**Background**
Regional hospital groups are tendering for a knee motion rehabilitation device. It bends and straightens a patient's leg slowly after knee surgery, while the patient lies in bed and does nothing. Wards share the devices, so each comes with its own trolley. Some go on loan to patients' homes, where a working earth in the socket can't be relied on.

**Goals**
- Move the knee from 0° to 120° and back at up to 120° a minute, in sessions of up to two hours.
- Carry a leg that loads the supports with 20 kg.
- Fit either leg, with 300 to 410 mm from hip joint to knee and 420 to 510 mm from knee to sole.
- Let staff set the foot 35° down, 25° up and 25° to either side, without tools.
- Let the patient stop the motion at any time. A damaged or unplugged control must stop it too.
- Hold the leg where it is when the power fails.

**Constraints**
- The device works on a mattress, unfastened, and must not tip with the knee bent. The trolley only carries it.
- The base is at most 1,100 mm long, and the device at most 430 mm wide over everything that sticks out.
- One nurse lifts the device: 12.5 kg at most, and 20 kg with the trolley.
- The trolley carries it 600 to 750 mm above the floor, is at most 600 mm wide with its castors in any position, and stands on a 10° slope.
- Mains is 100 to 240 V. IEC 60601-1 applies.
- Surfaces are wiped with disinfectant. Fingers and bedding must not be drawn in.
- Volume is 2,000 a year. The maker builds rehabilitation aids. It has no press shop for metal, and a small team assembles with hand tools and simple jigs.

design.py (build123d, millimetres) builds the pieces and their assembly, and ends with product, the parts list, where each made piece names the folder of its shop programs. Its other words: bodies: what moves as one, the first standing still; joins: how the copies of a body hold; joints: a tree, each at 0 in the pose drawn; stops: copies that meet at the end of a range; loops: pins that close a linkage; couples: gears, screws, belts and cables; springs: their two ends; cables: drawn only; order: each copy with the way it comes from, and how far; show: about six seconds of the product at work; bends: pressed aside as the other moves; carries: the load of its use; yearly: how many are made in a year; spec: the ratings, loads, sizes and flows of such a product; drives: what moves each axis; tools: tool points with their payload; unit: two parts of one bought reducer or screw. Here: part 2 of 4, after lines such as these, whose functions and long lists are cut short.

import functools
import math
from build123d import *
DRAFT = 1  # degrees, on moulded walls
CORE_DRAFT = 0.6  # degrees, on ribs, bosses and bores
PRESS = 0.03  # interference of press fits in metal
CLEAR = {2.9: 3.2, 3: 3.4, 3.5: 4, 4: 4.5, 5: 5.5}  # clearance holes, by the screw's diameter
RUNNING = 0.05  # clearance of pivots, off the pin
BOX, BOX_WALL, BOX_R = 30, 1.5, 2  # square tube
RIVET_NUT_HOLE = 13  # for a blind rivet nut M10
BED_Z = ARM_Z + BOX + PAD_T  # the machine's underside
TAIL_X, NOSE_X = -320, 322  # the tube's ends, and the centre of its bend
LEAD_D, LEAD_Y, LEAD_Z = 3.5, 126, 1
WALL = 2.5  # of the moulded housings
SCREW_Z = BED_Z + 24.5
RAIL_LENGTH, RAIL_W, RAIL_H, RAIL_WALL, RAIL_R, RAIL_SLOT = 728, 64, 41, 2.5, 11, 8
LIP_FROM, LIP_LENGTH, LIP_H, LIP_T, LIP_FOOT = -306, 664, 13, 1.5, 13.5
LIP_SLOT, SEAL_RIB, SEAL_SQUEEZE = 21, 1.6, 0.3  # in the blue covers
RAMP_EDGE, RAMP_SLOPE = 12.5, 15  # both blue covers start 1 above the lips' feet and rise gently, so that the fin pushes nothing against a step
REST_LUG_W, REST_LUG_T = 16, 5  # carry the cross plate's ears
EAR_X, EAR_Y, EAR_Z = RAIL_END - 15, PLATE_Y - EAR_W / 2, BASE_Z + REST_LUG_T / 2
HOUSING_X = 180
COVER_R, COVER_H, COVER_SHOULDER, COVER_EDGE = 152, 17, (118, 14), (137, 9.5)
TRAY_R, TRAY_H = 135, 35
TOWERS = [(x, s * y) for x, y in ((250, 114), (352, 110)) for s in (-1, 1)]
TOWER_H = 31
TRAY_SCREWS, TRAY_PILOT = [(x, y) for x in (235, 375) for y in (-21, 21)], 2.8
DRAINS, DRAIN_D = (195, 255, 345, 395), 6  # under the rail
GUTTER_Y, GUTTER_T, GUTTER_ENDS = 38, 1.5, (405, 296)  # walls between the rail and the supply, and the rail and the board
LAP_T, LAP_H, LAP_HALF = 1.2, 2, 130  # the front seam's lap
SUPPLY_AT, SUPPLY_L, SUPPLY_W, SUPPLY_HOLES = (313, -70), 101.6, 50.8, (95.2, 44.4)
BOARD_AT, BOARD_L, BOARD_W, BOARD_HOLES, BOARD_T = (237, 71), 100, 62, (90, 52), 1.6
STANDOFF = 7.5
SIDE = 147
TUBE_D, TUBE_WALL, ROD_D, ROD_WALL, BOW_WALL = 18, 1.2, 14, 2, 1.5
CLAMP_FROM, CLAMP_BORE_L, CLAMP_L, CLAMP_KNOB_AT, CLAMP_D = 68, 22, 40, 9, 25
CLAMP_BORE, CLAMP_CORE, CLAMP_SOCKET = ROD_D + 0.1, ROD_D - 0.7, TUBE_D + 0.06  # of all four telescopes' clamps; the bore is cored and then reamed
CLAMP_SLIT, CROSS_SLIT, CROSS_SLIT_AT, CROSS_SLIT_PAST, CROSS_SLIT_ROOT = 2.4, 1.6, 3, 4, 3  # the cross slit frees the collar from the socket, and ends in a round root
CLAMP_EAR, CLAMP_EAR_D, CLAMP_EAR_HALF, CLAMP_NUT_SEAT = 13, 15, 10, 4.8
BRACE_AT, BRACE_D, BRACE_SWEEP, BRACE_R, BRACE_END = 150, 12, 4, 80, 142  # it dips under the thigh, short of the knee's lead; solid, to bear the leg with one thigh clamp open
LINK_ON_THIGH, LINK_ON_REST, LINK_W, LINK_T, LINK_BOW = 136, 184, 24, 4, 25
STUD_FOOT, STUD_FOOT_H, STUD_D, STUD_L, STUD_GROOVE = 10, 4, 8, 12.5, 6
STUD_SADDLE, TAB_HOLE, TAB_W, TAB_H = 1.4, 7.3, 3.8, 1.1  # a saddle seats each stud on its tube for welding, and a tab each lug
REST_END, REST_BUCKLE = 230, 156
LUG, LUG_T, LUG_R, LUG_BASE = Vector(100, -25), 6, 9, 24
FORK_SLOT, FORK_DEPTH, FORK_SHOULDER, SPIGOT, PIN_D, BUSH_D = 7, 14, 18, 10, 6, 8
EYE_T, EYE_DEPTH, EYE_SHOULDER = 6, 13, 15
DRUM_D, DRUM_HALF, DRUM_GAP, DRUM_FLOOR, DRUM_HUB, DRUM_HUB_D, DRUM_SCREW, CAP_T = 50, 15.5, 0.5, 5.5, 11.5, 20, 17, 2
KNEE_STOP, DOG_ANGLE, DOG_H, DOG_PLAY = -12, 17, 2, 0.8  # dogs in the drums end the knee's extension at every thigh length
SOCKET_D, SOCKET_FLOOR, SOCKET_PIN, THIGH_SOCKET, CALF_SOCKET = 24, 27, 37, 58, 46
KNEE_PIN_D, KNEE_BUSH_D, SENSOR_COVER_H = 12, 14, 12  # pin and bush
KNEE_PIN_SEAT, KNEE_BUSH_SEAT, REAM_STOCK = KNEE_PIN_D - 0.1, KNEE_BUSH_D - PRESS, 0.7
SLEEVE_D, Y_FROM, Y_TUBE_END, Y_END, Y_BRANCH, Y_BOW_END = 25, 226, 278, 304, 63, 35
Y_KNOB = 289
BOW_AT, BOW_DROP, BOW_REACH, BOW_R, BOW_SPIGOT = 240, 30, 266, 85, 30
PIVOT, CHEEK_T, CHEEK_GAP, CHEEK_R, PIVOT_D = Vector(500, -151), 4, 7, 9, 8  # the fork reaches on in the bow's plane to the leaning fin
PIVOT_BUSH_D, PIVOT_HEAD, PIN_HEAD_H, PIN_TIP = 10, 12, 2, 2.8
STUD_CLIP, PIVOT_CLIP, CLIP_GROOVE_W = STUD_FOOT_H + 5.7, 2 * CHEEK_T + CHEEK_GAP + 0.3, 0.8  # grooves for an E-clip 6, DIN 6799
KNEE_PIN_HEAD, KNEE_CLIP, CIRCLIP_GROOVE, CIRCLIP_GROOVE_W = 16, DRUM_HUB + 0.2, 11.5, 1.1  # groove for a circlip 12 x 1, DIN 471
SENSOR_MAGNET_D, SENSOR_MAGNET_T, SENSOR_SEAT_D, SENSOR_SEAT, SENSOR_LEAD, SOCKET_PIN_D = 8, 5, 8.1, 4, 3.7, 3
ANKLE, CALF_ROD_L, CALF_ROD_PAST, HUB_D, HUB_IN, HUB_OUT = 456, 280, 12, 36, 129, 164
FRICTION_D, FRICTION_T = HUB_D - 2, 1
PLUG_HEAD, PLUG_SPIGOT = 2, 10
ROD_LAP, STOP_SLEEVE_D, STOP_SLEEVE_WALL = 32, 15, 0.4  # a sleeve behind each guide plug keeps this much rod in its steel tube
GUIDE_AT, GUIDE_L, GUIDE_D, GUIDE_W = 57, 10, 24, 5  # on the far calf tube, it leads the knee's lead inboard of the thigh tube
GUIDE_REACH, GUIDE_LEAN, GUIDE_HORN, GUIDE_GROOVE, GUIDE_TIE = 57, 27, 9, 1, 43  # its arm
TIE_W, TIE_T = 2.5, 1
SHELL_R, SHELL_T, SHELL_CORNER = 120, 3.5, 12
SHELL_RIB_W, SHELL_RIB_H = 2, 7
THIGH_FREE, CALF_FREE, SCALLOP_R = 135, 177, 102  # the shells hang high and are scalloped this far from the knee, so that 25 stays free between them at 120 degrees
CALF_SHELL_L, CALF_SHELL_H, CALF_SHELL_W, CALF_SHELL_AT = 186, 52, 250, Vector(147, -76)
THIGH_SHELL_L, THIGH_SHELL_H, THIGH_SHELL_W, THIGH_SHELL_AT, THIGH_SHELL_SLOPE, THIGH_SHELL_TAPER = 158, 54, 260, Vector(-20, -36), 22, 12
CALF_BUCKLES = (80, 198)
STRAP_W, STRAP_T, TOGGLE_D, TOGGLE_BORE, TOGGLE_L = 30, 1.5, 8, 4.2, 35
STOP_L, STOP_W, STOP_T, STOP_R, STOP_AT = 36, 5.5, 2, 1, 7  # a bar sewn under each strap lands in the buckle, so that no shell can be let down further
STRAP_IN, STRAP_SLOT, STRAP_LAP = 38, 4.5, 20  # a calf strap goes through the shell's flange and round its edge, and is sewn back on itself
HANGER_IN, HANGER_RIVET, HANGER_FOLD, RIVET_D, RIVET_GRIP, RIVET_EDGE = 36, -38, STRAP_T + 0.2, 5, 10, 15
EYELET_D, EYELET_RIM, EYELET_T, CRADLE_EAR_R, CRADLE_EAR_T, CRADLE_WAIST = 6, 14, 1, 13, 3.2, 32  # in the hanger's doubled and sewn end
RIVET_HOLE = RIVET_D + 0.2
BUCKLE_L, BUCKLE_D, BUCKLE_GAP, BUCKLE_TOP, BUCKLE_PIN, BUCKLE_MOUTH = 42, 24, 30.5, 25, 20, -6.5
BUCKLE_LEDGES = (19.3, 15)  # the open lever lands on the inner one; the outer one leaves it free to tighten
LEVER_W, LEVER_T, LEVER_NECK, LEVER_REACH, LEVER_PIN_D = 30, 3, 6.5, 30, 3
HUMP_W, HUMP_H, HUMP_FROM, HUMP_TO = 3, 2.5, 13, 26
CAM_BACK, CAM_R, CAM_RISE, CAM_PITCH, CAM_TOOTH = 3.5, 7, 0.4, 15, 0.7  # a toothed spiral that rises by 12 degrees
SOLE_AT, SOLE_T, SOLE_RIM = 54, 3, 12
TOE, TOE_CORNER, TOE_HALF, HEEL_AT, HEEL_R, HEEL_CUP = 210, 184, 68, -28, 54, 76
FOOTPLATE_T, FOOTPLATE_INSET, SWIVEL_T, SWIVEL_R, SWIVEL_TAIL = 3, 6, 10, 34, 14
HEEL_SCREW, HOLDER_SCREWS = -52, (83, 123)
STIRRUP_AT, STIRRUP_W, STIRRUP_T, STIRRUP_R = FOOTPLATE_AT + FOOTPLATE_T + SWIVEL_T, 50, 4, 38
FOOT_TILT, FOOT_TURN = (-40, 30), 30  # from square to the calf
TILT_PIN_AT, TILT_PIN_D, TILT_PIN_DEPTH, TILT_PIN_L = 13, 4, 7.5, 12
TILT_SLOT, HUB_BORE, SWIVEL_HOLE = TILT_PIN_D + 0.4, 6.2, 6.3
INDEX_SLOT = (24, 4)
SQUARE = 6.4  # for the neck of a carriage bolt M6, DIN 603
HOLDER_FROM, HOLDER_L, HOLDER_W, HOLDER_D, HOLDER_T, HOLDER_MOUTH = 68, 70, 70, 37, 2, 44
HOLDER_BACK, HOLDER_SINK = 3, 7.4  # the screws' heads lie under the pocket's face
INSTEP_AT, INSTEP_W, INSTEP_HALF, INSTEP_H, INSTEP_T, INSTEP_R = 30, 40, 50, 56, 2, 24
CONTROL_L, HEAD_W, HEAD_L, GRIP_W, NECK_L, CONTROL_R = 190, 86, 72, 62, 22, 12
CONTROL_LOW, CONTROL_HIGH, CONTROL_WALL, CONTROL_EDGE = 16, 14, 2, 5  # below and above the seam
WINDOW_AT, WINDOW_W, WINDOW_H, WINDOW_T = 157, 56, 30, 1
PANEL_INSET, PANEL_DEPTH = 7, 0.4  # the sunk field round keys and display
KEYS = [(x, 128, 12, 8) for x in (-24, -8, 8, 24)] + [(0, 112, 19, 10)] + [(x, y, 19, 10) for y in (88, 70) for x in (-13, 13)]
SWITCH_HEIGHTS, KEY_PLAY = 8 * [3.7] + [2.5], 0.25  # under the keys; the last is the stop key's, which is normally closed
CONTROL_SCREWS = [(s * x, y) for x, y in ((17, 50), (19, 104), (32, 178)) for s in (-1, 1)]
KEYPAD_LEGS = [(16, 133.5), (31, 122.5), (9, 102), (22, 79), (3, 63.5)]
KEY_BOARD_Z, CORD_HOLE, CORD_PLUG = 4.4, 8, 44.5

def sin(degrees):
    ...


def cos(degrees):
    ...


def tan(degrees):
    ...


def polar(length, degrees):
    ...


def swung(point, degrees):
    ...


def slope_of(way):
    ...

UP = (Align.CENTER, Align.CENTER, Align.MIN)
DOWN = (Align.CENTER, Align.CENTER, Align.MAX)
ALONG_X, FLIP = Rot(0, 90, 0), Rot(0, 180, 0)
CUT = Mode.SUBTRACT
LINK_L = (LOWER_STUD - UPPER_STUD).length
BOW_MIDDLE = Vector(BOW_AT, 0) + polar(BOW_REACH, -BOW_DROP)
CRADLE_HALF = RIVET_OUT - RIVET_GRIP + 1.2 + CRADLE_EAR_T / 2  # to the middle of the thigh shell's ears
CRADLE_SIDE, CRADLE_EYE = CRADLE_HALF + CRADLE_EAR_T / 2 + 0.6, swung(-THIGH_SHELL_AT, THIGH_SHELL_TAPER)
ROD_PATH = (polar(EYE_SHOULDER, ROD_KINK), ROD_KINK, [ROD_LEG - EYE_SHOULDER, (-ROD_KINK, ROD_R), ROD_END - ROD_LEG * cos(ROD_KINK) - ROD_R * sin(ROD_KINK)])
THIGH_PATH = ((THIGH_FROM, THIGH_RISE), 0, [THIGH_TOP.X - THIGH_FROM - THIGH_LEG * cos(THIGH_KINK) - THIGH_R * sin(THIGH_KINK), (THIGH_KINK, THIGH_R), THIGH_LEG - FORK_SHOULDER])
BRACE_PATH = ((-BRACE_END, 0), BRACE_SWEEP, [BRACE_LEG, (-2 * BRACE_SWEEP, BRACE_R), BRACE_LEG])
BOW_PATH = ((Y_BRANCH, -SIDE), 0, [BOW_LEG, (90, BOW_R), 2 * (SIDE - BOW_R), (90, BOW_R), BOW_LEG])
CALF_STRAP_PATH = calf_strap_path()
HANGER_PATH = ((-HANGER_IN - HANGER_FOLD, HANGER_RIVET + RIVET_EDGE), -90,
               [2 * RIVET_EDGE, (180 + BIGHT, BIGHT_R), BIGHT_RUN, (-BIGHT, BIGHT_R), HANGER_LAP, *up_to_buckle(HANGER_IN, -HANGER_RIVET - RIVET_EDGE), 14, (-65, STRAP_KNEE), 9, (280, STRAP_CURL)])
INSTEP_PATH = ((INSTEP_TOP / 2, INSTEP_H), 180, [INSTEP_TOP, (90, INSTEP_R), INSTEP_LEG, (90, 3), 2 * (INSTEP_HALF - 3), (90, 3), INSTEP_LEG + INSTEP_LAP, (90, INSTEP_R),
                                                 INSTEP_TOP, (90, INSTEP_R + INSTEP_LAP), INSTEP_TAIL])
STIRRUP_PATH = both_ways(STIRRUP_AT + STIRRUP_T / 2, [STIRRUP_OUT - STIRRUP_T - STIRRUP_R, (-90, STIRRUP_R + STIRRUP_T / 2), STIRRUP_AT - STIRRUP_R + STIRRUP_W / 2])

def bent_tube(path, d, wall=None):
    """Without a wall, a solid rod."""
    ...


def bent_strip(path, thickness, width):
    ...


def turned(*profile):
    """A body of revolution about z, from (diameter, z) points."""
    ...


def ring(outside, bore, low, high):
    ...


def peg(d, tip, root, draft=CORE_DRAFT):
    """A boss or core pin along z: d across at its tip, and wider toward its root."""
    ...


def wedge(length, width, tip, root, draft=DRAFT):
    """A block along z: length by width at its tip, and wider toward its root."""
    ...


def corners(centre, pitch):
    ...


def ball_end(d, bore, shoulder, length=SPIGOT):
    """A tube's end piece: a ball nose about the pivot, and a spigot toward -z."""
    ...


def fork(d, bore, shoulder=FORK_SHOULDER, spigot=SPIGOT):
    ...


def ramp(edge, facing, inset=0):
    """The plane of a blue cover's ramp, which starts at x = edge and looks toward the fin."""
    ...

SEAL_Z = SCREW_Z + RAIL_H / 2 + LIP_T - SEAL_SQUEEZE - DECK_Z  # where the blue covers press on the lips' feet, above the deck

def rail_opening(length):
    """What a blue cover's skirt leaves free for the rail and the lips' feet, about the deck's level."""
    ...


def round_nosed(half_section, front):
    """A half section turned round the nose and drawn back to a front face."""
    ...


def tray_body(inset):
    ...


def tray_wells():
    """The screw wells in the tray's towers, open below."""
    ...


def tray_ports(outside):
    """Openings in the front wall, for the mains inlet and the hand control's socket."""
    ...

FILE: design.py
def make_foot_tray():
    rail_floor = SCREW_Z - RAIL_H / 2 - BED_Z
    with BuildPart() as tray:
        add(tray_body(0))
        add(tray_body(WALL), mode=CUT)
        with Locations((HOUSING_X - NOSE_X + WALL - LAP_T / 2, 0, TRAY_H)):
            Box(LAP_T, 2 * LAP_HALF, LAP_H, align=UP)
        for s, end in zip((-1, 1), GUTTER_ENDS):  # what runs in along the rail stays between these walls, and drains
            with Locations(((HOUSING_X + 1.5 + end) / 2 - NOSE_X, s * GUTTER_Y)):
                add(wedge(end - HOUSING_X - 1.5, GUTTER_T, TRAY_H, 1, CORE_DRAFT))
        with Locations((HOUSING_X - NOSE_X, 0)):
            add(wedge(10, RAIL_W + 0.6, rail_floor, TRAY_H + LAP_H + 1), mode=CUT)
        with Locations((EAR_X - NOSE_X, 0)):
            add(wedge(REST_LUG_W + 6, 3 * TRAY_R, EAR_Z - REST_LUG_T - 2 - BED_Z, TRAY_H + 1), mode=CUT)  # for the base's lugs
        with Locations(*[(x - NOSE_X, 0) for x in DRAINS]):
            add(peg(DRAIN_D, -1, WALL + 1, DRAFT), mode=CUT)
        add(tray_ports(2), mode=CUT)
        with Locations(*[(x - NOSE_X, y) for x, y in TOWERS]):
            add(peg(8 + 2 * WALL, TOWER_H, 1, DRAFT))
            Cylinder(CLEAR[3.5] / 2, 3 * TOWER_H, mode=CUT)
        add(tray_wells(), mode=CUT)
        with Locations(*[(x - NOSE_X, y) for x, y in TRAY_SCREWS]):  # pads under the rail
            add(peg(9, rail_floor, 1))
            add(peg(4, -1, rail_floor + 1), mode=CUT)
        with Locations(*[(x - NOSE_X, y) for x, y in corners(SUPPLY_AT, SUPPLY_HOLES) + corners(BOARD_AT, BOARD_HOLES)]):
            add(peg(6, WALL + STANDOFF, 1))
            add(peg(2.15, 1.5, WALL + STANDOFF), mode=CUT)
    return tray.part


def cover_body(inset):
    (r, h), (edge_r, edge_h) = COVER_SHOULDER, COVER_EDGE
    with BuildSketch() as half:
        with BuildLine():
            Polyline((0, COVER_H - inset), (0, 0), (COVER_R - 1.5 * inset, 0))
            ThreePointArc((COVER_R - 1.5 * inset, 0), (edge_r - 0.4 * inset, edge_h - 0.9 * inset), (r, h - inset))
            TangentArc((0, COVER_H - inset), (r, h - inset), tangent=(1, 0))
        make_face()
    with BuildPart() as body:
        add(round_nosed(half.sketch, Plane((HOUSING_X - NOSE_X + inset, 0, 0), z_dir=(-cos(DRAFT), 0, sin(DRAFT)))))
        split(bisect_by=ramp(HOUSING_X - NOSE_X, -1, inset), keep=Keep.BOTTOM)
    return body.part


SLOT_END, RUN_OUT = LIP_FROM + LIP_LENGTH + 1 - NOSE_X, (COVER_H - RAMP_EDGE) / tan(RAMP_SLOPE)


def slot_run_out():  # the cover's slot ends in a ramp too
    with BuildPart() as room:
        with Locations((SLOT_END + RUN_OUT / 2, 0)):
            add(wedge(RUN_OUT + 2, LIP_SLOT - 2, SEAL_Z, COVER_H + 1, 2 * DRAFT))
        split(bisect_by=ramp(SLOT_END, -1), keep=Keep.TOP)
    return room.part


def make_foot_cover():
    foot, front = TOWER_H - TRAY_H, HOUSING_X - NOSE_X
    slot = SLOT_END - front
    with BuildPart() as cover:
        add(cover_body(0))
        add(cover_body(WALL), mode=CUT)
        with Locations(*[(x - NOSE_X, y) for x, y in TOWERS]):  # screw bosses
            add(peg(7, foot, COVER_SHOULDER[1] - 1))
            add(peg(2.5, foot + 15.5, foot), mode=CUT)
        with BuildPart():  # the sealing rib
            add(Pos(front + 1 + (slot + RUN_OUT) / 2, 0) * wedge(slot + RUN_OUT, LIP_SLOT + 2 * SEAL_RIB, SEAL_Z, COVER_H - 1))
            split(bisect_by=ramp(SLOT_END, -1, WALL), keep=Keep.TOP)
        split(bisect_by=ramp(front, -1), keep=Keep.BOTTOM)
        with Locations((front + WALL, 0)):
            Box(2 * LAP_T + 0.2, 2 * LAP_HALF + 1, LAP_H + 0.2, align=UP, mode=CUT)
        with Locations((front, 0)):
            add(rail_opening(16), mode=CUT)
            add(wedge(2 * slot, LIP_SLOT, COVER_H + 1, 0), mode=CUT)
        add(slot_run_out(), mode=CUT)
    return cover.part


def make_main_board():
    with BuildPart() as board:
        with BuildSketch():
            Rectangle(BOARD_L, BOARD_W)
            with GridLocations(*BOARD_HOLES, 2, 2):
                Circle(CLEAR[2.9] / 2, mode=CUT)
        extrude(amount=BOARD_T)
    return board.part


# ---------------------------------------------------------------- Thigh frame

def make_hip_eye():
    with BuildPart() as eye:
        add(ball_end(ROD_D, ROD_D - 2 * ROD_WALL, EYE_SHOULDER))
        with Locations(*[(0, s * (EYE_T + ROD_D) / 2, -EYE_DEPTH) for s in (-1, 1)]):
            Box(2 * ROD_D, ROD_D, 2 * ROD_D, align=UP, mode=CUT)
        with Locations(Rot(90, 0, 0)):
            Cylinder(BUSH_D / 2, ROD_D, mode=CUT)
    return eye.part


def make_hip_rod():
    return bent_tube(ROD_PATH, ROD_D, ROD_WALL)


def make_stop_sleeve():  # lands on the floor of the clamp's socket at the longest setting
    return ring(STOP_SLEEVE_D, STOP_SLEEVE_D - 2 * STOP_SLEEVE_WALL, 0, ROD_LAP)


def make_guide_plug():  # bears in the steel tube, which so takes the rod's bending, and backs the stop sleeve
    head, spigot = TUBE_D - 2 * TUBE_WALL - 0.3, ROD_D - 2 * ROD_WALL - 0.1
    return turned((6, -PLUG_HEAD), (head, -PLUG_HEAD), (head, 0), (spigot, 0), (spigot, 3), (spigot - 0.2, PLUG_SPIGOT - 1), (spigot - 1.2, PLUG_SPIGOT), (6.4, PLUG_SPIGOT), (6, 0))


def make_thigh_tube():
    return bent_tube(THIGH_PATH, TUBE_D, TUBE_WALL)


def make_thigh_fork():
    return fork(TUBE_D, TUBE_D - 2 * TUBE_WALL)


def make_thigh_brace():
    with BuildPart() as brace:
        add(bent_tube(BRACE_PATH, BRACE_D))
        with Locations((-SIDE, 0), (SIDE, 0)):
            Cylinder(TUBE_D / 2, 3 * BRACE_D, mode=CUT)
    return brace.part


def clamp_cores(socket, collar, out=1):
    """About the end of a telescope's tube: the tube's socket, and beyond it the rod's bore with the collar's slit."""
    slit = Pos(0, CLAMP_EAR, 0) * ALONG_X * wedge(CLAMP_SLIT, 2 * CLAMP_EAR - 4, CROSS_SLIT_AT, collar + out, CORE_DRAFT)
    return ALONG_X * peg(CLAMP_SOCKET, 0, -socket - out, 0.5), ALONG_X * peg(CLAMP_CORE, 0, collar + out, 0.5) + slit


def slit_collar(body, socket, collar, knob, reamed):
    """Gives a body about the tube's end its socket, and a collar that the knob draws shut round the rod."""
    with BuildPart() as clamp:
        add(body)
        with BuildSketch():
            with Locations((knob, CLAMP_EAR / 2)):
                SlotCenterToCenter(CLAMP_EAR, CLAMP_EAR_D, rotation=90)
        extrude(amount=CLAMP_EAR_HALF, both=True, taper=DRAFT)
        add(clamp_cores(socket, collar), mode=CUT)
        with Locations((CROSS_SLIT_AT, CROSS_SLIT_ROOT / 2 - CROSS_SLIT_PAST)):
            add([peg(CROSS_SLIT_ROOT, 0, s * SLEEVE_D) for s in (-1, 1)], mode=CUT)
            with Locations((0, CLAMP_EAR)):
                add([wedge(CROSS_SLIT, 2 * CLAMP_EAR, 0, s * SLEEVE_D) for s in (-1, 1)], mode=CUT)
        with Locations((knob, CLAMP_EAR)):
            Cylinder(CLEAR[5] / 2, 3 * CLAMP_EAR_HALF, mode=CUT)
        for s in (-1, 1):  # a nut M5 lies in either ear, so that one piece serves both sides
            with BuildSketch(Plane((knob, CLAMP_EAR, s * CLAMP_NUT_SEAT), x_dir=(1, 0, 0), z_dir=(0, 0, s))):
                RegularPolygon(8.1 / 2, 6, major_radius=False)
            extrude(amount=CLAMP_EAR_HALF, taper=-CORE_DRAFT, mode=CUT)
        if reamed:
            with Locations(ALONG_X):
                Cylinder(CLAMP_BORE / 2, 3 * collar, mode=CUT)
    return clamp.part


def make_thigh_clamp(reamed=True):
    socket, d = CLAMP_L - CLAMP_BORE_L, CLAMP_D - 3
    sleeve = turned((0, -socket), (CLAMP_D - 1, -socket), (CLAMP_D, 1 - socket), (CLAMP_D, 2), (d, 6), (d, CLAMP_BORE_L), (0, CLAMP_BORE_L))
    return slit_collar(ALONG_X * sleeve, socket, CLAMP_BORE_L, CLAMP_BORE_L - CLAMP_KNOB_AT, reamed)


def grooved(d, groove, at, width, end):
    """The profile of a pin from its clip's groove to its chamfered end."""
    return (d, at), (groove, at), (groove, at + width), (d, at + width), (d, end - 0.5), (d - 1, end)


def make_link_stud():
    d = STUD_D - RUNNING
    with BuildPart() as stud:
        add(turned((0, -STUD_SADDLE), (STUD_FOOT, -STUD_SADDLE), (STUD_FOOT, STUD_FOOT_H), (d, STUD_FOOT_H), *grooved(d, STUD_GROOVE, STUD_CLIP, CLIP_GROOVE_W, STUD_L), (0, STUD_L)))
        with Locations(Pos(0, 0, -TUBE_D / 2) * ALONG_X):
            Cylinder(TUBE_D / 2, 2 * STUD_FOOT, mode=CUT)
    return stud.part


def make_curved_link():
    with BuildPart() as link:
        with BuildSketch():
            SlotArc(Edge.make_three_point_arc((0, 0), (LINK_L / 2, LINK_BOW), (LINK_L, 0)), LINK_W)
            with Locations((0, 0), (LINK_L, 0)):
                Circle(PIVOT_BUSH_D / 2, mode=CUT)
        extrude(amount=LINK_T)
    return link.part


def pinned_tube(end):
    """A straight frame tube along x from the knee's axis, with the hole for its socket's pin."""
    with BuildPart() as tube:
        with BuildSketch(Plane.YZ.offset(SOCKET_FLOOR)):
            Circle(TUBE_D / 2)
            Circle(TUBE_D / 2 - TUBE_WALL, mode=CUT)
        extrude(amount=end - SOCKET_FLOOR)
        with Locations((SOCKET_PIN, 0)):
            Cylinder((SOCKET_PIN_D + 0.1) / 2, 2 * TUBE_D, mode=CUT)
    return tube.part


def make_rest_tube():
    return pinned_tube(REST_END)


def make_calf_tube():
    with BuildPart() as tube:
        add(pinned_tube(Y_TUBE_END))
        with Locations(Pos(LUG.X, 0, 0) * Rot(90, 0, 0)):
            Cylinder(TAB_HOLE / 2, TUBE_D, align=UP, mode=CUT)
    return tube.part


# ---------------------------------------------------------------- Knee drums

def socket_core(end):
    return ALONG_X * peg(TUBE_D + 0.06, SOCKET_FLOOR, end)


def dog_ring(play, mode):
    """The ring between a knuckle's hub and rim: what its two dogs take of it, or what they leave."""
    with BuildSketch() as sectors:
        Circle(DRUM_D / 2 - WALL - play)
        Circle(DRUM_HUB_D / 2 + play, mode=CUT)
        with BuildSketch(mode=mode):
            with PolarLocations(0, 2, (DOG_ANGLE - KNEE_STOP) / 2):
                Polygon((1, -tan(DOG_ANGLE / 2)), polar(DRUM_D, -DOG_ANGLE / 2), polar(DRUM_D, DOG_ANGLE / 2), (1, tan(DOG_ANGLE / 2)), align=None)
    return sectors.sketch


def dog_ways():
    """Two arcs in a knuckle's face, in which the other half's dogs run."""
    with BuildPart() as ways:
        extrude(Pos(0, 0, DRUM_GAP) * dog_ring(0, CUT), amount=DOG_H, dir=(0, 0, 1))
    return ways.part


def knuckle(socket_end, bore, reamed):
    """Half a knee drum: a cup along z, with its tube's socket on the drum's middle plane."""
    top = DRUM_D - 2 * (DRUM_HALF - DRUM_GAP) * tan(DRAFT)
    with BuildPart() as half:
        with Locations(ALONG_X):
            add(turned((0, DRUM_D / 4), (SOCKET_D, DRUM_D / 4), (SOCKET_D, socket_end - 1), (SOCKET_D - 2, socket_end), (0, socket_end)))
        add(peg(DRUM_D + 1, DRUM_GAP, -DRUM_HALF, DRAFT), mode=CUT)  # room for the other half
        add(peg(top, DRUM_HALF, DRUM_GAP, DRAFT))
        add(peg(DRUM_D - 2 * WALL, DRUM_FLOOR, DRUM_HALF), mode=CUT)  # inside, hub, ribs, dogs and bosses
        add(peg(DRUM_HUB_D, DRUM_HUB, DRUM_FLOOR))
        with PolarLocations(0, 3, 0, 180):
            add(wedge(DRUM_D - WALL, 1.6, DRUM_HUB - 1, DRUM_FLOOR))
        add(dog_ways(), mode=CUT)
        extrude(Pos(0, 0, DRUM_GAP) * dog_ring(DOG_PLAY, Mode.INTERSECT), amount=DOG_H + DRUM_GAP, dir=(0, 0, -1))
        add(peg(bore, DRUM_GAP, DRUM_HUB, 0) if reamed else peg(bore - REAM_STOCK, DRUM_GAP, DRUM_HUB), mode=CUT)
        with Locations((-DRUM_SCREW, 0), (DRUM_SCREW, 0)):
            add(peg(6.2, DRUM_HALF, DRUM_FLOOR))
            add(peg(2.1, DRUM_FLOOR, DRUM_HALF), mode=CUT)
        add(socket_core(socket_end + 1), mode=CUT)
        with Locations((SOCKET_PIN, 0)):
            Cylinder((SOCKET_PIN_D - 0.05) / 2, 2 * SOCKET_D, mode=CUT)
    return half.part


def make_thigh_knuckle(reamed=True):
    return knuckle(THIGH_SOCKET, KNEE_PIN_SEAT, reamed)


def make_calf_knuckle(reamed=True):
    return knuckle(CALF_SOCKET, KNEE_BUSH_SEAT, reamed)


CAP_D = DRUM_D - 0.6


def make_knee_cap():
    with BuildPart() as cap:
        add(turned((0, 0), (CAP_D, 0), (CAP_D, CAP_T - 1), (CAP_D - 2, CAP_T), (0, CAP_T)))
        with Locations((-DRUM_SCREW, 0, CAP_T), (DRUM_SCREW, 0, CAP_T)):
            Hole(CLEAR[2.9] / 2)
    return cap.part


def make_sensor_plate():
    with BuildPart() as plate:
        with BuildSketch():
            Circle(CAP_D / 2)
            Circle(SENSOR_MAGNET_D / 2 + 2, mode=CUT)
            with Locations((-DRUM_SCREW, 0), (DRUM_SCREW, 0)):
                Circle(CLEAR[2.9] / 2, mode=CUT)
        extrude(amount=CAP_T)
    return plate.part


SENSOR_BOARD_EDGE = [(13, -13), (21, -5), (21, 5), (13, 13)]  # its right half


def make_sensor_board():  # reads the magnet in the knee pin without touching it
    with BuildPart() as board:
        with BuildSketch():
            Polygon(*SENSOR_BOARD_EDGE, *[(-x, y) for x, y in SENSOR_BOARD_EDGE[::-1]], align=None)
            with Locations((-DRUM_SCREW, 0), (DRUM_SCREW, 0)):
                Circle(CLEAR[2.9] / 2, mode=CUT)
        extrude(amount=BOARD_T)
    return board.part


def sensor_cover_body():
    top = CAP_D - 2 * SENSOR_COVER_H * tan(DRAFT)
    return turned((0, 0), (CAP_D, 0), (top, SENSOR_COVER_H - 1), (top - 2, SENSOR_COVER_H), (0, SENSOR_COVER_H))


def make_sensor_cover():
    with BuildPart() as cover:
        add(sensor_cover_body())
        add(peg(CAP_D - 2 * CAP_T - 0.4, SENSOR_COVER_H - CAP_T, 0, DRAFT), mode=CUT)
        with Locations((-DRUM_SCREW, 0), (DRUM_SCREW, 0)):
            add(peg(6.4, BOARD_T, SENSOR_COVER_H - 1))
            add(peg(3.2, SENSOR_COVER_H, 0), mode=CUT)
        with Locations((0, -CAP_D / 2)):
            add(wedge(LEAD_D + 0.4, 8, SENSOR_LEAD + LEAD_D / 2 + 0.4, 0, 3), mode=CUT)  # the lead's way out
    return cover.part


def make_knee_pin():
    d, back, end = KNEE_PIN_D - RUNNING, -DRUM_HUB - PIN_HEAD_H, KNEE_CLIP + PIN_TIP
    return turned((0, back), (KNEE_PIN_HEAD, back), (KNEE_PIN_HEAD, -DRUM_HUB), (d, -DRUM_HUB), *grooved(d, CIRCLIP_GROOVE, KNEE_CLIP, CIRCLIP_GROOVE_W, end),
                  (SENSOR_SEAT_D, end), (SENSOR_SEAT_D, end - SENSOR_SEAT), (0, end - SENSOR_SEAT - SENSOR_SEAT_D / 2 / tan(59)))


# ---------------------------------------------------------------- Calf frame

def make_calf_lug():
    seat, tab = -LUG.Y - TUBE_D / 2, TAB_W / 2
    with BuildPart() as lug:
        with BuildSketch():
            with BuildLine():
                Polyline((-LUG_R, 0), (-LUG_BASE / 2, seat), (-tab, seat), (-tab, seat + TAB_H), (tab, seat + TAB_H), (tab, seat), (LUG_BASE / 2, seat), (LUG_R, 0))
                CenterArc((0, 0), LUG_R, 180, 180)
            make_face()
            Circle(BUSH_D / 2, mode=CUT)
        extrude(amount=LUG_T)
    return lug.part


GUIDE_LEAD = GUIDE_L - GUIDE_GROOVE + LEAD_D / 2  # the lead's centre, as it lies in the guide's groove


def guide_notch():
    """Keeps the tie from sliding along the guide's arm."""
    return Pos(GUIDE_TIE, 0) * wedge(TIE_W + 0.5, 2 * GUIDE_W, TIE_T, 0)


def make_lead_guide():
    """A collar on the tube, along z toward the knee, and an arm along x. The lead is tied into the arm's groove, and bends over its rounded horn."""
    groove = ((GUIDE_D / 2 + LEAD_D, GUIDE_LEAD), 0, [GUIDE_REACH - GUIDE_HORN - GUIDE_D / 2 - LEAD_D, (-90, GUIDE_LEAD - GUIDE_L + GUIDE_HORN), GUIDE_L])
    with BuildPart() as guide:
        with BuildSketch(Plane.XZ) as side:
            Rectangle(GUIDE_REACH, GUIDE_L, align=Align.MIN)
            fillet(side.vertices().group_by(Axis.X)[-1].sort_by(Axis.Y)[-1], GUIDE_HORN)
        extrude(amount=GUIDE_W, both=True)
        add(wedge(3 * GUIDE_REACH, GUIDE_W, GUIDE_L, 0), mode=Mode.INTERSECT)
        add(Plane.XZ * bent_tube(groove, LEAD_D), mode=CUT)
        add(peg(GUIDE_D, GUIDE_L, 0, DRAFT))
        add(peg(CLAMP_SOCKET, 0, GUIDE_L), mode=CUT)
        add(guide_notch(), mode=CUT)
    return guide.part


BRANCH = Pos(BOW_AT, 0, 0) * Rot(0, 0, -BOW_DROP)
Y_ORIGIN = Vector(BOW_AT, 0) + polar(Y_BOW_END, -BOW_DROP)  # the floor of the Y socket's branch
Y_KNEE = Pos(-Y_ORIGIN)
Y_CLAMP = Y_KNEE * Pos(Y_TUBE_END, 0, 0)


def make_bow_spigot():  # moulded into the Y socket and bonded into the bow
    d, head = TUBE_D - 2 * BOW_WALL - 0.2, Y_BRANCH - Y_BOW_END
    return turned((0, 0), (TUBE_D, 0), (TUBE_D, head), (d, head), (d, head + BOW_SPIGOT - 1), (d - 2, head + BOW_SPIGOT), (0, head + BOW_SPIGOT))


def make_y_socket(reamed=True):
    branch = Y_BRANCH - Y_BOW_END
    under, over = [swung(p, -BOW_DROP) for p in ((0, 1 - SOCKET_D / 2), (branch - 2, SOCKET_D / 2 - 2))]
    with BuildPart() as body:
        with Locations(Y_KNEE * ALONG_X):
            add(turned((0, Y_FROM), (SLEEVE_D - 1, Y_FROM), (SLEEVE_D, Y_FROM + 1), (SLEEVE_D, Y_TUBE_END + 2), (SLEEVE_D - 3, Y_TUBE_END + 6), (SLEEVE_D - 3, Y_END), (0, Y_END)))
        with BuildSketch():  # a web in place of a solid crotch
            Polygon((Y_FROM + 6 - Y_ORIGIN.X, -10 - Y_ORIGIN.Y), (under.X, under.Y), (over.X, over.Y), (over.X, -9 - Y_ORIGIN.Y), align=None)
        extrude(amount=2, both=True)
        with Locations(Rot(0, 0, -BOW_DROP) * ALONG_X):
            add(turned((0, -3), (SOCKET_D - 3, -3), (SOCKET_D, -1), (SOCKET_D, branch - 1), (SOCKET_D - 1, branch), (0, branch)))
            Cylinder(TUBE_D / 2, branch, align=UP, mode=CUT)
    with BuildPart() as socket:
        add(Y_CLAMP * slit_collar(Y_CLAMP.inverse() * body.part, Y_TUBE_END - Y_FROM, Y_END - Y_TUBE_END, Y_KNOB - Y_TUBE_END, reamed))
    return socket.part


def make_bow():
    return bent_tube(BOW_PATH, TUBE_D, BOW_WALL)


def make_bow_cheek():
    reach = (BOW_MIDDLE - PIVOT).length
    with BuildPart() as cheek:
        with BuildSketch():
            with BuildLine():
                Polyline((0, CHEEK_R), (reach - 3, CHEEK_R + 2), (reach - 3, -CHEEK_R - 2), (0, -CHEEK_R))
                CenterArc((0, 0), CHEEK_R, 90, 180)
            make_face()
            Circle((PIVOT_D + 0.2) / 2, mode=CUT)
            with Locations((reach, 0)):
                Circle(TUBE_D / 2, mode=CUT)
        extrude(amount=CHEEK_T)
    return cheek.part


def make_carriage_pin():
    d, end = PIVOT_D - RUNNING, PIVOT_CLIP + PIN_TIP
    return turned((0, -PIN_HEAD_H), (PIVOT_HEAD, -PIN_HEAD_H), (PIVOT_HEAD, 0), (d, 0), *grooved(d, STUD_GROOVE, PIVOT_CLIP, CLIP_GROOVE_W, end), (0, end))


def make_calf_rod():
    with BuildPart() as rod:
        with BuildSketch(Plane.YZ.offset(CALF_ROD_PAST)):
            Circle(ROD_D / 2)
            Circle(ROD_D / 2 - ROD_WALL, mode=CUT)
        extrude(amount=-CALF_ROD_L)
        Cylinder(SWIVEL_HOLE / 2, 2 * ROD_D, mode=CUT)  # the ankle bolt pins it in the hub
    return rod.part


def make_friction_washer():  # holds the foot's tilt
    with BuildPart() as washer:
        with BuildSketch():
            Circle(FRICTION_D / 2)
            Circle(SWIVEL_HOLE / 2, mode=CUT)
            with Locations((TILT_PIN_AT, 0)):
                Circle(TILT_SLOT / 2, mode=CUT)
        extrude(amount=FRICTION_T)
    return washer.part


def make_ankle_hub():
    low, high = HUB_IN - SIDE, HUB_OUT - SIDE
    with BuildPart() as hub:
        add(turned((HUB_BORE, low), (HUB_D - 2, low), (HUB_D, low + 1), (HUB_D, high - 1), (HUB_D - 2, high), (HUB_BORE, high)))
        with Locations(Pos(CALF_ROD_PAST, 0, 0) * ALONG_X):
            Cylinder((ROD_D + 0.1) / 2, HUB_D, align=DOWN, mode=CUT)
        with Locations((TILT_PIN_AT, 0, low)):
            Cylinder((TILT_PIN_D - PRESS) / 2, TILT_PIN_DEPTH + 1, align=UP, mode=CUT)
    return hub.part


# ---------------------------------------------------------------- Shells, straps and buckles

def buckle_cores(out=1):
    """Each end's share of the tube's seat and the lever pin's hole."""
    end = BUCKLE_L / 2 + out
    return [[ALONG_X * peg(TUBE_D + 0.06, 0, s * end, 0.5), Pos(0, BUCKLE_PIN, 0) * ALONG_X * peg(LEVER_PIN_D - 0.05, s * (BUCKLE_GAP / 2 - 1), s * end, 0)] for s in (-1, 1)]

def make_buckle():
    r, (inner, outer) = BUCKLE_D / 2, BUCKLE_LEDGES
    with BuildPart() as buckle:
        with BuildSketch(Plane.ZY):
            Circle(r)
        extrude(amount=BUCKLE_L / 2, both=True)
        with BuildPart():
            with BuildSketch(Plane.ZY):
                Polygon((-r, 0), (r, 0), (r, outer - 0.1), (0, outer + 0.3), (0, inner + 0.1), (-r, inner - 0.1), align=None)
                with Locations((0, BUCKLE_PIN)):
                    Circle(BUCKLE_TOP - BUCKLE_PIN)
            extrude(amount=BUCKLE_L / 2, both=True)
            add([wedge(BUCKLE_GAP, 4 * BUCKLE_TOP, 0, s * (r + 1)) for s in (-1, 1)], mode=CUT)
        with Locations((0, outer)):
            add(wedge(STOP_L + 1, 2 * (outer - r + STOP_T + 0.2), STOP_AT, r + 1), mode=CUT)  # the seat of the strap's stop
        with BuildSketch(Plane.ZY):  # open below, to pass over the lug
            Polygon((0, BUCKLE_MOUTH), (-2 * r, BUCKLE_MOUTH + 2), (-2 * r, -2 * r), (2 * r, -2 * r), (2 * r, BUCKLE_MOUTH + 2), align=None)
        extrude(amount=BUCKLE_L, both=True, mode=CUT)
        for end, side in corners((0, 0), (2, 2)):  # draft on both ends
            split(bisect_by=Plane((end * BUCKLE_L / 2, 0, 0), z_dir=(end * cos(DRAFT), 0, side * sin(DRAFT))), keep=Keep.BOTTOM)
        add([core for end in buckle_cores() for core in end], mode=CUT)
    return buckle.part


def lever_cores(out=1):
    return [ALONG_X * peg(LEVER_PIN_D + 0.1, 0, s * (LEVER_W / 2 + out), 0) for s in (-1, 1)]  # without draft, to bear near the pin's ends


def make_buckle_lever():
    """About its pin: a toothed cam that the strap's pull turns tighter, and a flap for the thumb. Open, it passes the strap's doubled end."""
    tips = [polar(CAM_R + k * CAM_RISE, k * CAM_PITCH - 90) for k in range(-1, 3)]
    teeth = [p for tip in tips for p in (tip, tip + polar(CAM_TOOTH, 75))]
    with BuildPart() as lever:
        with BuildSketch(Plane.ZY):
            with BuildLine():
                Polyline((-CAM_BACK, 0), *teeth, (LEVER_NECK - 0.5, 0), (CAM_BACK, 0))
                CenterArc((0, 0), CAM_BACK, 0, 180)
            make_face()
        extrude(amount=LEVER_W / 2, both=True)
        with BuildSketch(Plane.XZ) as flap:
            Rectangle(LEVER_W, LEVER_NECK, align=(Align.CENTER, Align.MIN))
            with Locations((0, LEVER_NECK)):
                Rectangle(BUCKLE_L, LEVER_REACH - LEVER_NECK, align=(Align.CENTER, Align.MIN))
            fillet(flap.vertices().group_by(Axis.Y)[-1], 12)
        extrude(amount=-LEVER_T)
        with BuildSketch(*[Plane.ZY.offset(s * LEVER_W / 2) for s in (-1, 1)]):
            with BuildLine():
                ThreePointArc((HUMP_FROM, LEVER_T), ((HUMP_FROM + HUMP_TO) / 2, LEVER_T + HUMP_H), (HUMP_TO, LEVER_T))
                Line((HUMP_TO, LEVER_T), (HUMP_FROM, LEVER_T))
            make_face()
        extrude(amount=HUMP_W / 2, both=True)
        add(lever_cores(), mode=CUT)
    return lever.part


def make_calf_strap():
    return bent_strip(CALF_STRAP_PATH, STRAP_T, STRAP_W)


def make_strap_stop():
    with BuildPart() as stop:
        with BuildSketch():
            RectangleRounded(STOP_W, STOP_L, STOP_R)
        extrude(amount=STOP_T)
    return stop.part


def make_thigh_hanger():
    with BuildPart() as hanger:
        add(bent_strip(HANGER_PATH, STRAP_T, STRAP_W))
        with Locations(Pos(-HANGER_IN, HANGER_RIVET, 0) * ALONG_X):
            Cylinder(EYELET_D / 2, 4 * HANGER_FOLD, mode=CUT)
    return hanger.part


def trough(radius, length, taper):
    """A cylinder on a leg shell's axis, which rises toward the rim by the taper."""
    with BuildPart() as room:
        with Locations(Rot(0, -taper, 0) * Pos(0, 0, SHELL_R + SHELL_T) * Rot(0, -90, 0)):
            Cylinder(radius, length)
    return room.part


def leg_shell(edge, height, scallop, ribs, taper=0):
    """A trough along x with its underside through the origin and a flange along each side. edge: the rim's corners on one side; scallop: the centre of the cut at the knee."""
    length = edge[-1][0] - edge[0][0]
    with BuildPart() as shell:
        with Locations(*[(x, 0) for x in ribs]):
            add(wedge(SHELL_RIB_W, 3 * SHELL_R, -height / 2, height - 1, CORE_DRAFT))
        add(trough(SHELL_R + SHELL_T + SHELL_RIB_H, 2 * length, taper), mode=Mode.INTERSECT)
        add(trough(SHELL_R + SHELL_T, 2 * length, taper))
        with Locations((0, 0, height)):
            Box(1.2 * length, 3 * SHELL_R, SHELL_T, align=DOWN)
        add(trough(SHELL_R, 3 * length, taper), mode=CUT)
        with BuildSketch(Plane.XY.offset(height)) as rim:
            Polygon(*[(x, -y) for x, y in edge], *edge[::-1], align=None)
            fillet(rim.vertices(), SHELL_CORNER)
        extrude(amount=-2 * height, taper=DRAFT, mode=Mode.INTERSECT)
        with Locations((scallop, 0)):
            add(peg(2 * SCALLOP_R, height + 1, -height, DRAFT), mode=CUT)
    return shell.part


def make_calf_shell():
    end, side, floor_end = CALF_SHELL_L / 2, CALF_SHELL_W / 2, CALF_FREE - CALF_SHELL_AT.X
    with BuildPart() as shell:
        add(leg_shell([(-end, side), (end, side)], CALF_SHELL_H, floor_end - SCALLOP_R, [floor_end + 12, end - 5]))
        with Locations(*[(x - CALF_SHELL_AT.X, s * (SIDE - STRAP_IN)) for x in CALF_BUCKLES for s in (-1, 1)]):
            add(wedge(STRAP_W + 2, STRAP_SLOT, CALF_SHELL_H + 1, CALF_SHELL_H - 2 * SHELL_T), mode=CUT)
    return shell.part


def cradle_cores(out=1):
    """The rivets' holes in the thigh shell's ears."""
    return [Pos(CRADLE_EYE.X, 0, CRADLE_EYE.Y) * Rot(90 * s, 0, 0) * peg(RIVET_HOLE, CRADLE_HALF - CRADLE_EAR_T, CRADLE_HALF + CRADLE_EAR_T + out, 0) for s in (1, -1)]


def make_thigh_shell():
    end = THIGH_SHELL_L / 2
    edge = [(-end, THIGH_SHELL_W / 2), (CRADLE_EYE.X - CRADLE_WAIST, CRADLE_SIDE), (end, CRADLE_SIDE)]
    floor_end = (REST_BUCKLE - THIGH_SHELL_AT.X - THIGH_FREE) * cos(THIGH_SHELL_TAPER)
    with BuildPart() as ears:
        with Locations((CRADLE_EYE.X, -CRADLE_HALF), (CRADLE_EYE.X, CRADLE_HALF)):
            add(wedge(4 * CRADLE_EAR_R, CRADLE_EAR_T, CRADLE_EYE.Y - CRADLE_EAR_R - 1, THIGH_SHELL_H - 1, CORE_DRAFT))
        with BuildSketch(Plane.XZ) as side:
            with Locations((CRADLE_EYE.X, CRADLE_EYE.Y - CRADLE_EAR_R)):
                Trapezoid(4 * CRADLE_EAR_R, 3 * CRADLE_EAR_R, 110, align=(Align.CENTER, Align.MIN))
            fillet(side.vertices().group_by(Axis.Y)[0], CRADLE_EAR_R)
        extrude(amount=SIDE, both=True, mode=Mode.INTERSECT)
    with BuildPart() as shell:
        add(leg_shell(edge, THIGH_SHELL_H, floor_end + SCALLOP_R, [5 - end, CRADLE_EYE.X + 10], THIGH_SHELL_TAPER))
        add(ears.part)
        add(cradle_cores(), mode=CUT)
    return shell.part


# ---------------------------------------------------------------- Foot rest: x across, y toward the toes

def make_stirrup():
    with BuildPart() as stirrup:
        add(bent_strip(STIRRUP_PATH, STIRRUP_T, STIRRUP_W))
        with BuildSketch(Plane.YZ):
            Rectangle(STIRRUP_W, 2 * STIRRUP_W, align=(Align.MAX, Align.CENTER))
            Circle(STIRRUP_W / 2, mode=CUT)
            Rectangle(SQUARE, SQUARE)
            SlotArc(Edge.make_three_point_arc(*[polar(TILT_PIN_AT, a) for a in (FOOT_TILT[0], 0, FOOT_TILT[1])]), TILT_SLOT)  # ends the tilt
        extrude(amount=SIDE, both=True, mode=CUT)
        with BuildSketch(Plane.XZ):
            Circle(SWIVEL_HOLE / 2)
            with Locations((0, -STIRRUP_W / 2)):
                SlotOverall(*INDEX_SLOT, rotation=90)  # index for the foot's rotation
        extrude(amount=-2 * STIRRUP_AT, mode=CUT)
    return stirrup.part


def sole_outline(inset):
    lean = slope_of(Vector(TOE_CORNER - HEEL_AT, TOE_HALF - HEEL_R))
    heel = Vector(0, HEEL_AT) + polar(HEEL_R - inset, -lean)
    toe = heel + polar(TOE_CORNER - inset - heel.Y, 90 - lean)
    with BuildSketch() as outline:
        with BuildLine():
            ThreePointArc((-heel.X, heel.Y), (0, HEEL_AT - HEEL_R + inset), heel)
            Line(heel, toe)
            ThreePointArc(toe, (0, TOE - inset), (-toe.X, toe.Y))
            Line((-toe.X, toe.Y), (-heel.X, heel.Y))
        make_face()
        fillet(outline.vertices().group_by(Axis.Y)[-1], 18 - inset)
    return outline.sketch


def make_foot_shell():
    """The sole's face lies on z = 0 with the heel cup above it; rim and bosses lie below."""
    lean = HEEL_CUP * tan(0.55)
    with BuildPart() as shell:
        extrude(sole_outline(0), amount=SOLE_RIM, dir=(0, 0, -1), taper=2 * DRAFT)
        fillet(shell.faces().sort_by(Axis.Z)[0].edges(), 1.5)
        extrude(Pos(0, 0, -SOLE_RIM) * sole_outline(WALL + 0.3), amount=SOLE_RIM - SOLE_T, dir=(0, 0, 1), taper=DRAFT, mode=CUT)
        with BuildPart():
            with Locations((0, HEEL_AT)):
                add(turned((2 * HEEL_R - 1, 0), (2 * (HEEL_R - lean) - 1, HEEL_CUP), (2 * (HEEL_R + lean) - 8, HEEL_CUP), (2 * HEEL_R - 8, 0)))
            with BuildSketch(Plane.YZ) as side:
                Polygon((HEEL_AT + 14, 0), (HEEL_AT - 28, HEEL_CUP), (HEEL_AT - 2 * HEEL_R, HEEL_CUP), (HEEL_AT - 2 * HEEL_R, 0), align=None)
                fillet(side.vertices().group_by(Axis.Y)[-1].sort_by(Axis.X)[-1], 16)
            extrude(amount=2 * HEEL_R, both=True, mode=Mode.INTERSECT)
        with Locations(*[(0, y) for y in (HEEL_SCREW, *HOLDER_SCREWS)]):
            add(peg(7, -SOLE_RIM, -1))
            add(peg(2.6, -SOLE_T + 0.5, -SOLE_RIM), mode=CUT)
        for start, end in ((HEEL_AT - HEEL_R + 18, INSTEP_AT - INSTEP_W / 2 - 1), (INSTEP_AT + INSTEP_W / 2 + 1, TOE - 22)):
            with Locations(*[(s * 16, (start + end) / 2) for s in (-1, 1)]):  # ribs that lie on the footplate, and leave the strap a way under the sole
                add(wedge(1.5, end - start, -SOLE_RIM, -1, CORE_DRAFT))
        with Locations(*[(s * (INSTEP_HALF - 1), INSTEP_AT) for s in (-1, 1)]):
            add(wedge(INSTEP_T + 3, INSTEP_W + 2, 1, -SOLE_T - 1), mode=CUT)  # slots for the foot strap
    return shell.part


def make_foot_strap():
    return bent_strip(INSTEP_PATH, INSTEP_T, INSTEP_W)


def make_footplate():
    with BuildPart() as plate:
        extrude(sole_outline(FOOTPLATE_INSET), amount=FOOTPLATE_T, dir=(0, 0, 1))
        Box(SQUARE, SQUARE, 3 * FOOTPLATE_T, mode=CUT)
        with Locations(*[(0, y, FOOTPLATE_T) for y in (HEEL_SCREW, *HOLDER_SCREWS)]):
            Hole(CLEAR[3.5] / 2)
    return plate.part


def swivel_body(inset):
    lean = math.degrees(math.asin((SWIVEL_R - SWIVEL_TAIL) / -HEEL_SCREW))
    a, b = polar(SWIVEL_R - inset, -lean), Vector(0, HEEL_SCREW) + polar(SWIVEL_TAIL - inset, -lean)
    with BuildPart() as body:
        with BuildSketch():
            with BuildLine():
                ThreePointArc(a, (0, SWIVEL_R - inset), (-a.X, a.Y))
                Line((-a.X, a.Y), (-b.X, b.Y))
                ThreePointArc((-b.X, b.Y), (0, HEEL_SCREW - SWIVEL_TAIL + inset), b)
                Line(b, a)
            make_face()
        extrude(amount=SWIVEL_T - inset, taper=DRAFT)
    return body.part


def make_swivel_plate():
    """A friction disc between footplate and stirrup, cored out from the footplate's side."""
    with BuildPart() as plate:
        add(swivel_body(0))
        add(swivel_body(3), mode=CUT)
        for y, bore in ((0, 9.5), (HEEL_SCREW, 4)):
            with Locations((0, y)):
                add(peg(bore + 5, 0, SWIVEL_T - 1))
                add(peg(bore, SWIVEL_T, 0), mode=CUT)
    return plate.part


def holder_section():
    with BuildSketch() as section:
        with Locations((0, HOLDER_D / 2)):
            RectangleRounded(HOLDER_W, HOLDER_D, 2 * HOLDER_T)
        with Locations((0, HOLDER_BACK)):
            RectangleRounded(HOLDER_W - 2 * HOLDER_T, HOLDER_D - HOLDER_BACK - HOLDER_T, HOLDER_T, align=(Align.CENTER, Align.MIN), mode=CUT)
        with Locations((0, HOLDER_D)):
            Rectangle(HOLDER_MOUTH, 3 * HOLDER_T, mode=CUT)
    return section.sketch


def make_control_holder():
    with BuildPart() as holder:
        extrude(holder_section(), amount=HOLDER_L)
        with Locations(*[Pos(0, HOLDER_BACK, y - HOLDER_FROM) * Rot(-90, 0, 0) for y in HOLDER_SCREWS]):
            CounterSinkHole(CLEAR[3.5] / 2, HOLDER_SINK / 2, 2 * HOLDER_BACK, 90)
    return holder.part


# ---------------------------------------------------------------- Hand control: y from the cord to the head, the seam on z = 0

def control_outline(inset):
    grip, head, neck = GRIP_W / 2 - inset, HEAD_W / 2 - inset, CONTROL_L - HEAD_L + inset / 4
    half = [(grip, inset), (grip, neck - NECK_L), (head, neck), (head, CONTROL_L - inset)]
    with BuildSketch() as outline:
        Polygon(*half, *[(-x, y) for x, y in half[::-1]], align=None)
        fillet(outline.vertices().group_by(Axis.Y)[1], 2 * CONTROL_R + inset)
        fillet(outline.vertices().filter_by_position(Axis.Y, neck - 0.1, neck + 0.1), 2 * CONTROL_R - inset)
        fillet(outline.vertices().group_by(Axis.Y)[0] + outline.vertices().group_by(Axis.Y)[-1], CONTROL_R - inset)
    return outline.sketch


def control_body(height, inset):
    """One half of the case from the seam, up or down; with an inset, the room in it."""
    way = 1 if height > 0 else -1
    with BuildPart() as body:
        extrude((FLIP if way < 0 else Pos()) * control_outline(inset), amount=abs(height) - inset, taper=2 * DRAFT)
        fillet(body.faces().sort_by(Axis.Z)[-1 if way > 0 else 0].edges(), CONTROL_EDGE - inset)
    return body.part


def control_panel():
    with BuildPart() as panel:
        extrude(Pos(0, 0, CONTROL_HIGH) * control_outline(PANEL_INSET), amount=PANEL_DEPTH, dir=(0, 0, -1))
    return panel.part


def make_control_top():
    with BuildPart() as top:
        add(control_body(CONTROL_HIGH, 0))
        add(control_body(CONTROL_HIGH, CONTROL_WALL), mode=CUT)
        with Locations(*CONTROL_SCREWS):
            add(peg(5.8, KEY_BOARD_Z + BOARD_T, CONTROL_HIGH - 1))
            add(peg(2.2, CONTROL_HIGH - 1.4, KEY_BOARD_Z), mode=CUT)
        add(control_panel(), mode=CUT)
        with BuildSketch(Plane.XY.offset(CONTROL_HIGH)):
            with Locations((0, WINDOW_AT)):
                RectangleRounded(WINDOW_W, WINDOW_H, 2)
            for x, y, length, width in KEYS:
                with Locations((x, y)):
                    Ellipse(length / 2 + 0.3, width / 2 + 0.3)
        extrude(amount=-CONTROL_WALL, mode=CUT)
        with Locations(Rot(90, 0, 0)):
            Cylinder(CORD_HOLE / 2, 4 * CONTROL_WALL, mode=CUT)
    return top.part


def control_wells():
    return [Pos(x, y) * peg(6, KEY_BOARD_Z - CONTROL_WALL, -CONTROL_LOW) for x, y in CONTROL_SCREWS]


def make_control_bottom():
    with BuildPart() as bottom:
        add(control_body(-CONTROL_LOW, 0))
        add(control_body(-CONTROL_LOW, CONTROL_WALL), mode=CUT)
        with Locations(*CONTROL_SCREWS):
            add(peg(9, KEY_BOARD_Z, 1 - CONTROL_LOW))
            Cylinder(CLEAR[2.9] / 2, 3 * CONTROL_LOW, mode=CUT)
        add(control_wells(), mode=CUT)
        with Locations(Rot(90, 0, 0)):
            Cylinder(CORD_HOLE / 2, 4 * CONTROL_WALL, mode=CUT)
    return bottom.part


def make_keypad():
    """The mat's upper face lies on z = 0, against the case."""
    board = KEY_BOARD_Z + BOARD_T - CONTROL_HIGH + CONTROL_WALL
    with BuildPart() as pad:
        with BuildSketch():
            with Locations((0, 128)):
                RectangleRounded(66, 16, 3)
            with Locations((0, 108)):
                Rectangle(26, 30)
            with Locations((0, 79)):
                RectangleRounded(50, 36, 3)
        extrude(amount=-1)
        with BuildSketch():
            for x, y, length, width in KEYS:
                with Locations((x, y)):
                    Ellipse(length / 2, width / 2)
        extrude(amount=CONTROL_WALL + 1)
        for key, switch in zip(KEYS, SWITCH_HEIGHTS):  # studs that press the switches
            with Locations(key[:2]):
                add(peg(3, board + switch + KEY_PLAY, -0.5, 2 * DRAFT))
        with Locations(*[(s * x, y) for x, y in KEYPAD_LEGS for s in (-1, 1)]):  # legs that stand on the board
            add(peg(2.6, board, -0.5, 2 * DRAFT))
    return pad.part


def make_display_window():
    with BuildPart() as window:
        with BuildSketch():
            RectangleRounded(WINDOW_W + 4, WINDOW_H + 4, 2)
        extrude(amount=WINDOW_T)
    return window.part


KEY_BOARD_EDGE = [(26, 40), (26, 98), (38, 120), (38, 180), (35, 184)]  # its right half


def make_key_board():
    with BuildPart() as board:
        with BuildSketch():
            Polygon(*KEY_BOARD_EDGE, *[(-x, y) for x, y in KEY_BOARD_EDGE[::-1]], align=None)
            with Locations(*CONTROL_SCREWS):
                Circle(CLEAR[2.9] / 2, mode=CUT)
        extrude(amount=BOARD_T)
    return board.part


# ---------------------------------------------------------------- Bought parts

def hexagon(across_flats, low, high):
    with BuildPart() as prism:
        with BuildSketch(Plane.XY.offset(low)):
            RegularPolygon(across_flats / 2, 6, major_radius=False)
        extrude(amount=high - low)
    return prism.part


def socket_screw(d, length, head, key, depth):
    """head: its profile as (diameter, z) points."""
    top = head[-1][1]
    with BuildPart() as screw:
        add(turned((0, -length), (0.77 * d, -length), (d, 0.12 * d - length), (d, 0), *head, (0, top)))
        add(hexagon(key, top - depth, top), mode=CUT)
    return screw.part


def make_cap_screw(d, length):  # ISO 4762
    head, key = {4: (7, 3), 5: (8.5, 4)}[d]
    return socket_screw(d, length, [(head, 0), (head, 0.9 * d), (0.9 * head, d)], key, 0.55 * d)


def make_button_screw(d, length):  # ISO 7380
    return socket_screw(d, length, [(1.9 * d, 0), (1.9 * d, 0.08 * d), (1.72 * d, 0.22 * d), (0.8 * d, 0.55 * d)], {3: 2, 4: 2.5, 5: 3}[d], 0.33 * d)


def make_set_screw():  # ISO 4026 M4 x 4
    with BuildPart() as screw:
        add(turned((0, -4), (3, -4), (4, -3.5), (4, 0), (0, 0)))
        add(hexagon(2, -1.5, 0), mode=CUT)
    return screw.part


def make_tapping_screw(d, length):
    with BuildPart() as screw:
        add(turned((0, -length), (0.2 * d, -length), (d, 0.8 * d - length), (d, 0), (1.9 * d, 0), (1.9 * d, 0.48 * d), (1.25 * d, 0.83 * d), (0, 0.83 * d)))
        with Locations(Pos(0, 0, 0.83 * d), Pos(0, 0, 0.83 * d) * Rot(0, 0, 90)):
            Box(d, 0.22 * d, 0.9 * d, mode=CUT)
    return screw.part


def make_countersunk_screw(d, length):  # ISO 7050
    with BuildPart() as screw:
        add(turned((0, -length), (0.2 * d, -length), (d, 0.8 * d - length), (d, -d / 2), (2 * d, 0), (0, 0)))
        with Locations(Pos(), Rot(0, 0, 90)):
            Box(d, 0.22 * d, 0.8 * d, mode=CUT)
    return screw.part


def make_nut(d, across_flats, height):
    with BuildPart() as nut:
        add(hexagon(across_flats, 0, height))
        Cylinder(d / 2, 3 * height, mode=CUT)
    return nut.part


def make_lock_nut():  # ISO 7040 M6
    with BuildPart() as nut:
        add(make_nut(6, 10, 5.2))
        add(turned((6, 5.2), (9.4, 5.2), (8, 7), (6, 7)))
    return nut.part


def make_dowel(d, length):
    return turned((0, 0), (0.8 * d, 0), (d, 0.1 * d), (d, length - 0.1 * d), (0.8 * d, length), (0, length))


def make_rivet():
    return turned((0, 3), (5.8, 2), (8.8, 0), (RIVET_D, 0), (RIVET_D, -RIVET_GRIP), (8.8, -RIVET_GRIP), (5.8, -RIVET_GRIP - 2), (0, -RIVET_GRIP - 3))


def make_eyelet():
    """As set on its washer, through the doubled webbing below z = 0."""
    grip = STRAP_T + HANGER_FOLD
    return turned((RIVET_HOLE, EYELET_T), (EYELET_RIM - 3, EYELET_T), (EYELET_RIM, 0), (EYELET_D, 0), (EYELET_D, -grip), (EYELET_RIM, -grip),
                  (EYELET_RIM - 3, -grip - EYELET_T), (RIVET_HOLE, -grip - EYELET_T))


def make_e_clip():  # DIN 6799, 6
    with BuildPart() as clip:
        with BuildSketch():
            Circle(6)
            Circle(STUD_GROOVE / 2, mode=CUT)
            Polygon((0, -2.5), (7, -3.4), (7, 3.4), (0, 2.5), align=None, mode=CUT)
        extrude(amount=0.7)
    return clip.part


def make_circlip():  # DIN 471, 12 x 1
    with BuildPart() as clip:
        with BuildSketch():
            Circle(7.4)
            with Locations((-3.4, -6.8), (3.4, -6.8)):
                Circle(1.7)
                Circle(0.85, mode=CUT)
            Circle(CIRCLIP_GROOVE / 2, mode=CUT)
            with Locations((0, -7)):
                Rectangle(3.2, 6, mode=CUT)
        extrude(amount=1)
    return clip.part


def make_carriage_bolt(length):  # DIN 603, M6
    with BuildPart() as bolt:
        add(turned((0, -length), (5, -length), (6, 0.5 - length), (6, 0), (16, 0), (16, 0.6), (12, 2.3), (6, 3.3), (0, 3.5)))
        Box(6.01, 6.01, 3.8, align=DOWN)
    return bolt.part


def make_flanged_bush(bore, outside, length, flange):
    return turned((bore, 1 - length), (outside - 0.6, 1 - length), (outside, 1.8 - length), (outside, 0), (flange, 0), (flange, 1), (bore, 1))


def knurled_knob(d, height, neck, neck_h, flutes):
    top = neck_h + height
    with BuildPart() as knob:
        add(turned((0, 0), (neck, 0), (neck, neck_h), (d - 2, neck_h), (d, neck_h + 1), (d, top - 2), (d - 4, top), (0.6 * d, top), (0.55 * d, top - 0.6), (0, top - 0.6)))
        with PolarLocations(d / 2 + 0.3, flutes, 180 / flutes):
            Cylinder(1, 3 * top, mode=CUT)
    return knob.part


def make_clamp_knob(stud):
    with BuildPart() as knob:
        add(knurled_knob(28, 12, 13, 7, 16))
        add(turned((0, 0), (5, 0), (5, 0.5 - stud), (4, -stud), (0, -stud)))
    return knob.part


def make_ankle_knob():
    with BuildPart() as knob:
        add(knurled_knob(42, 22, 26, 7, 24))
        Cylinder(6 / 2, 20, align=UP, mode=CUT)
    return knob.part


def make_lobed_knob():
    with BuildPart() as knob:
        Cylinder(10, 8, align=UP)
        with BuildSketch(Plane.XY.offset(8)) as grip:
            Circle(24)
            with PolarLocations(36, 3, 90):
                Circle(20, mode=CUT)
            fillet(grip.vertices().filter_by(lambda v: abs(v.Y) > 0.01), 5)
        extrude(amount=13)
        with Locations((0, 0, 21)):
            CounterBoreHole(6 / 2, 8 / 2, 4)
    return knob.part


def make_rivet_nut():
    """As set in the foot's wall: the head lies above z = 0."""
    return turned((11, 2), (19, 2), (19, 0), (RIVET_NUT_HOLE, 0), (RIVET_NUT_HOLE, -BOX_WALL), (12.9, -BOX_WALL), (12.9, -15), (10, -15), (10, -5), (11, -5))
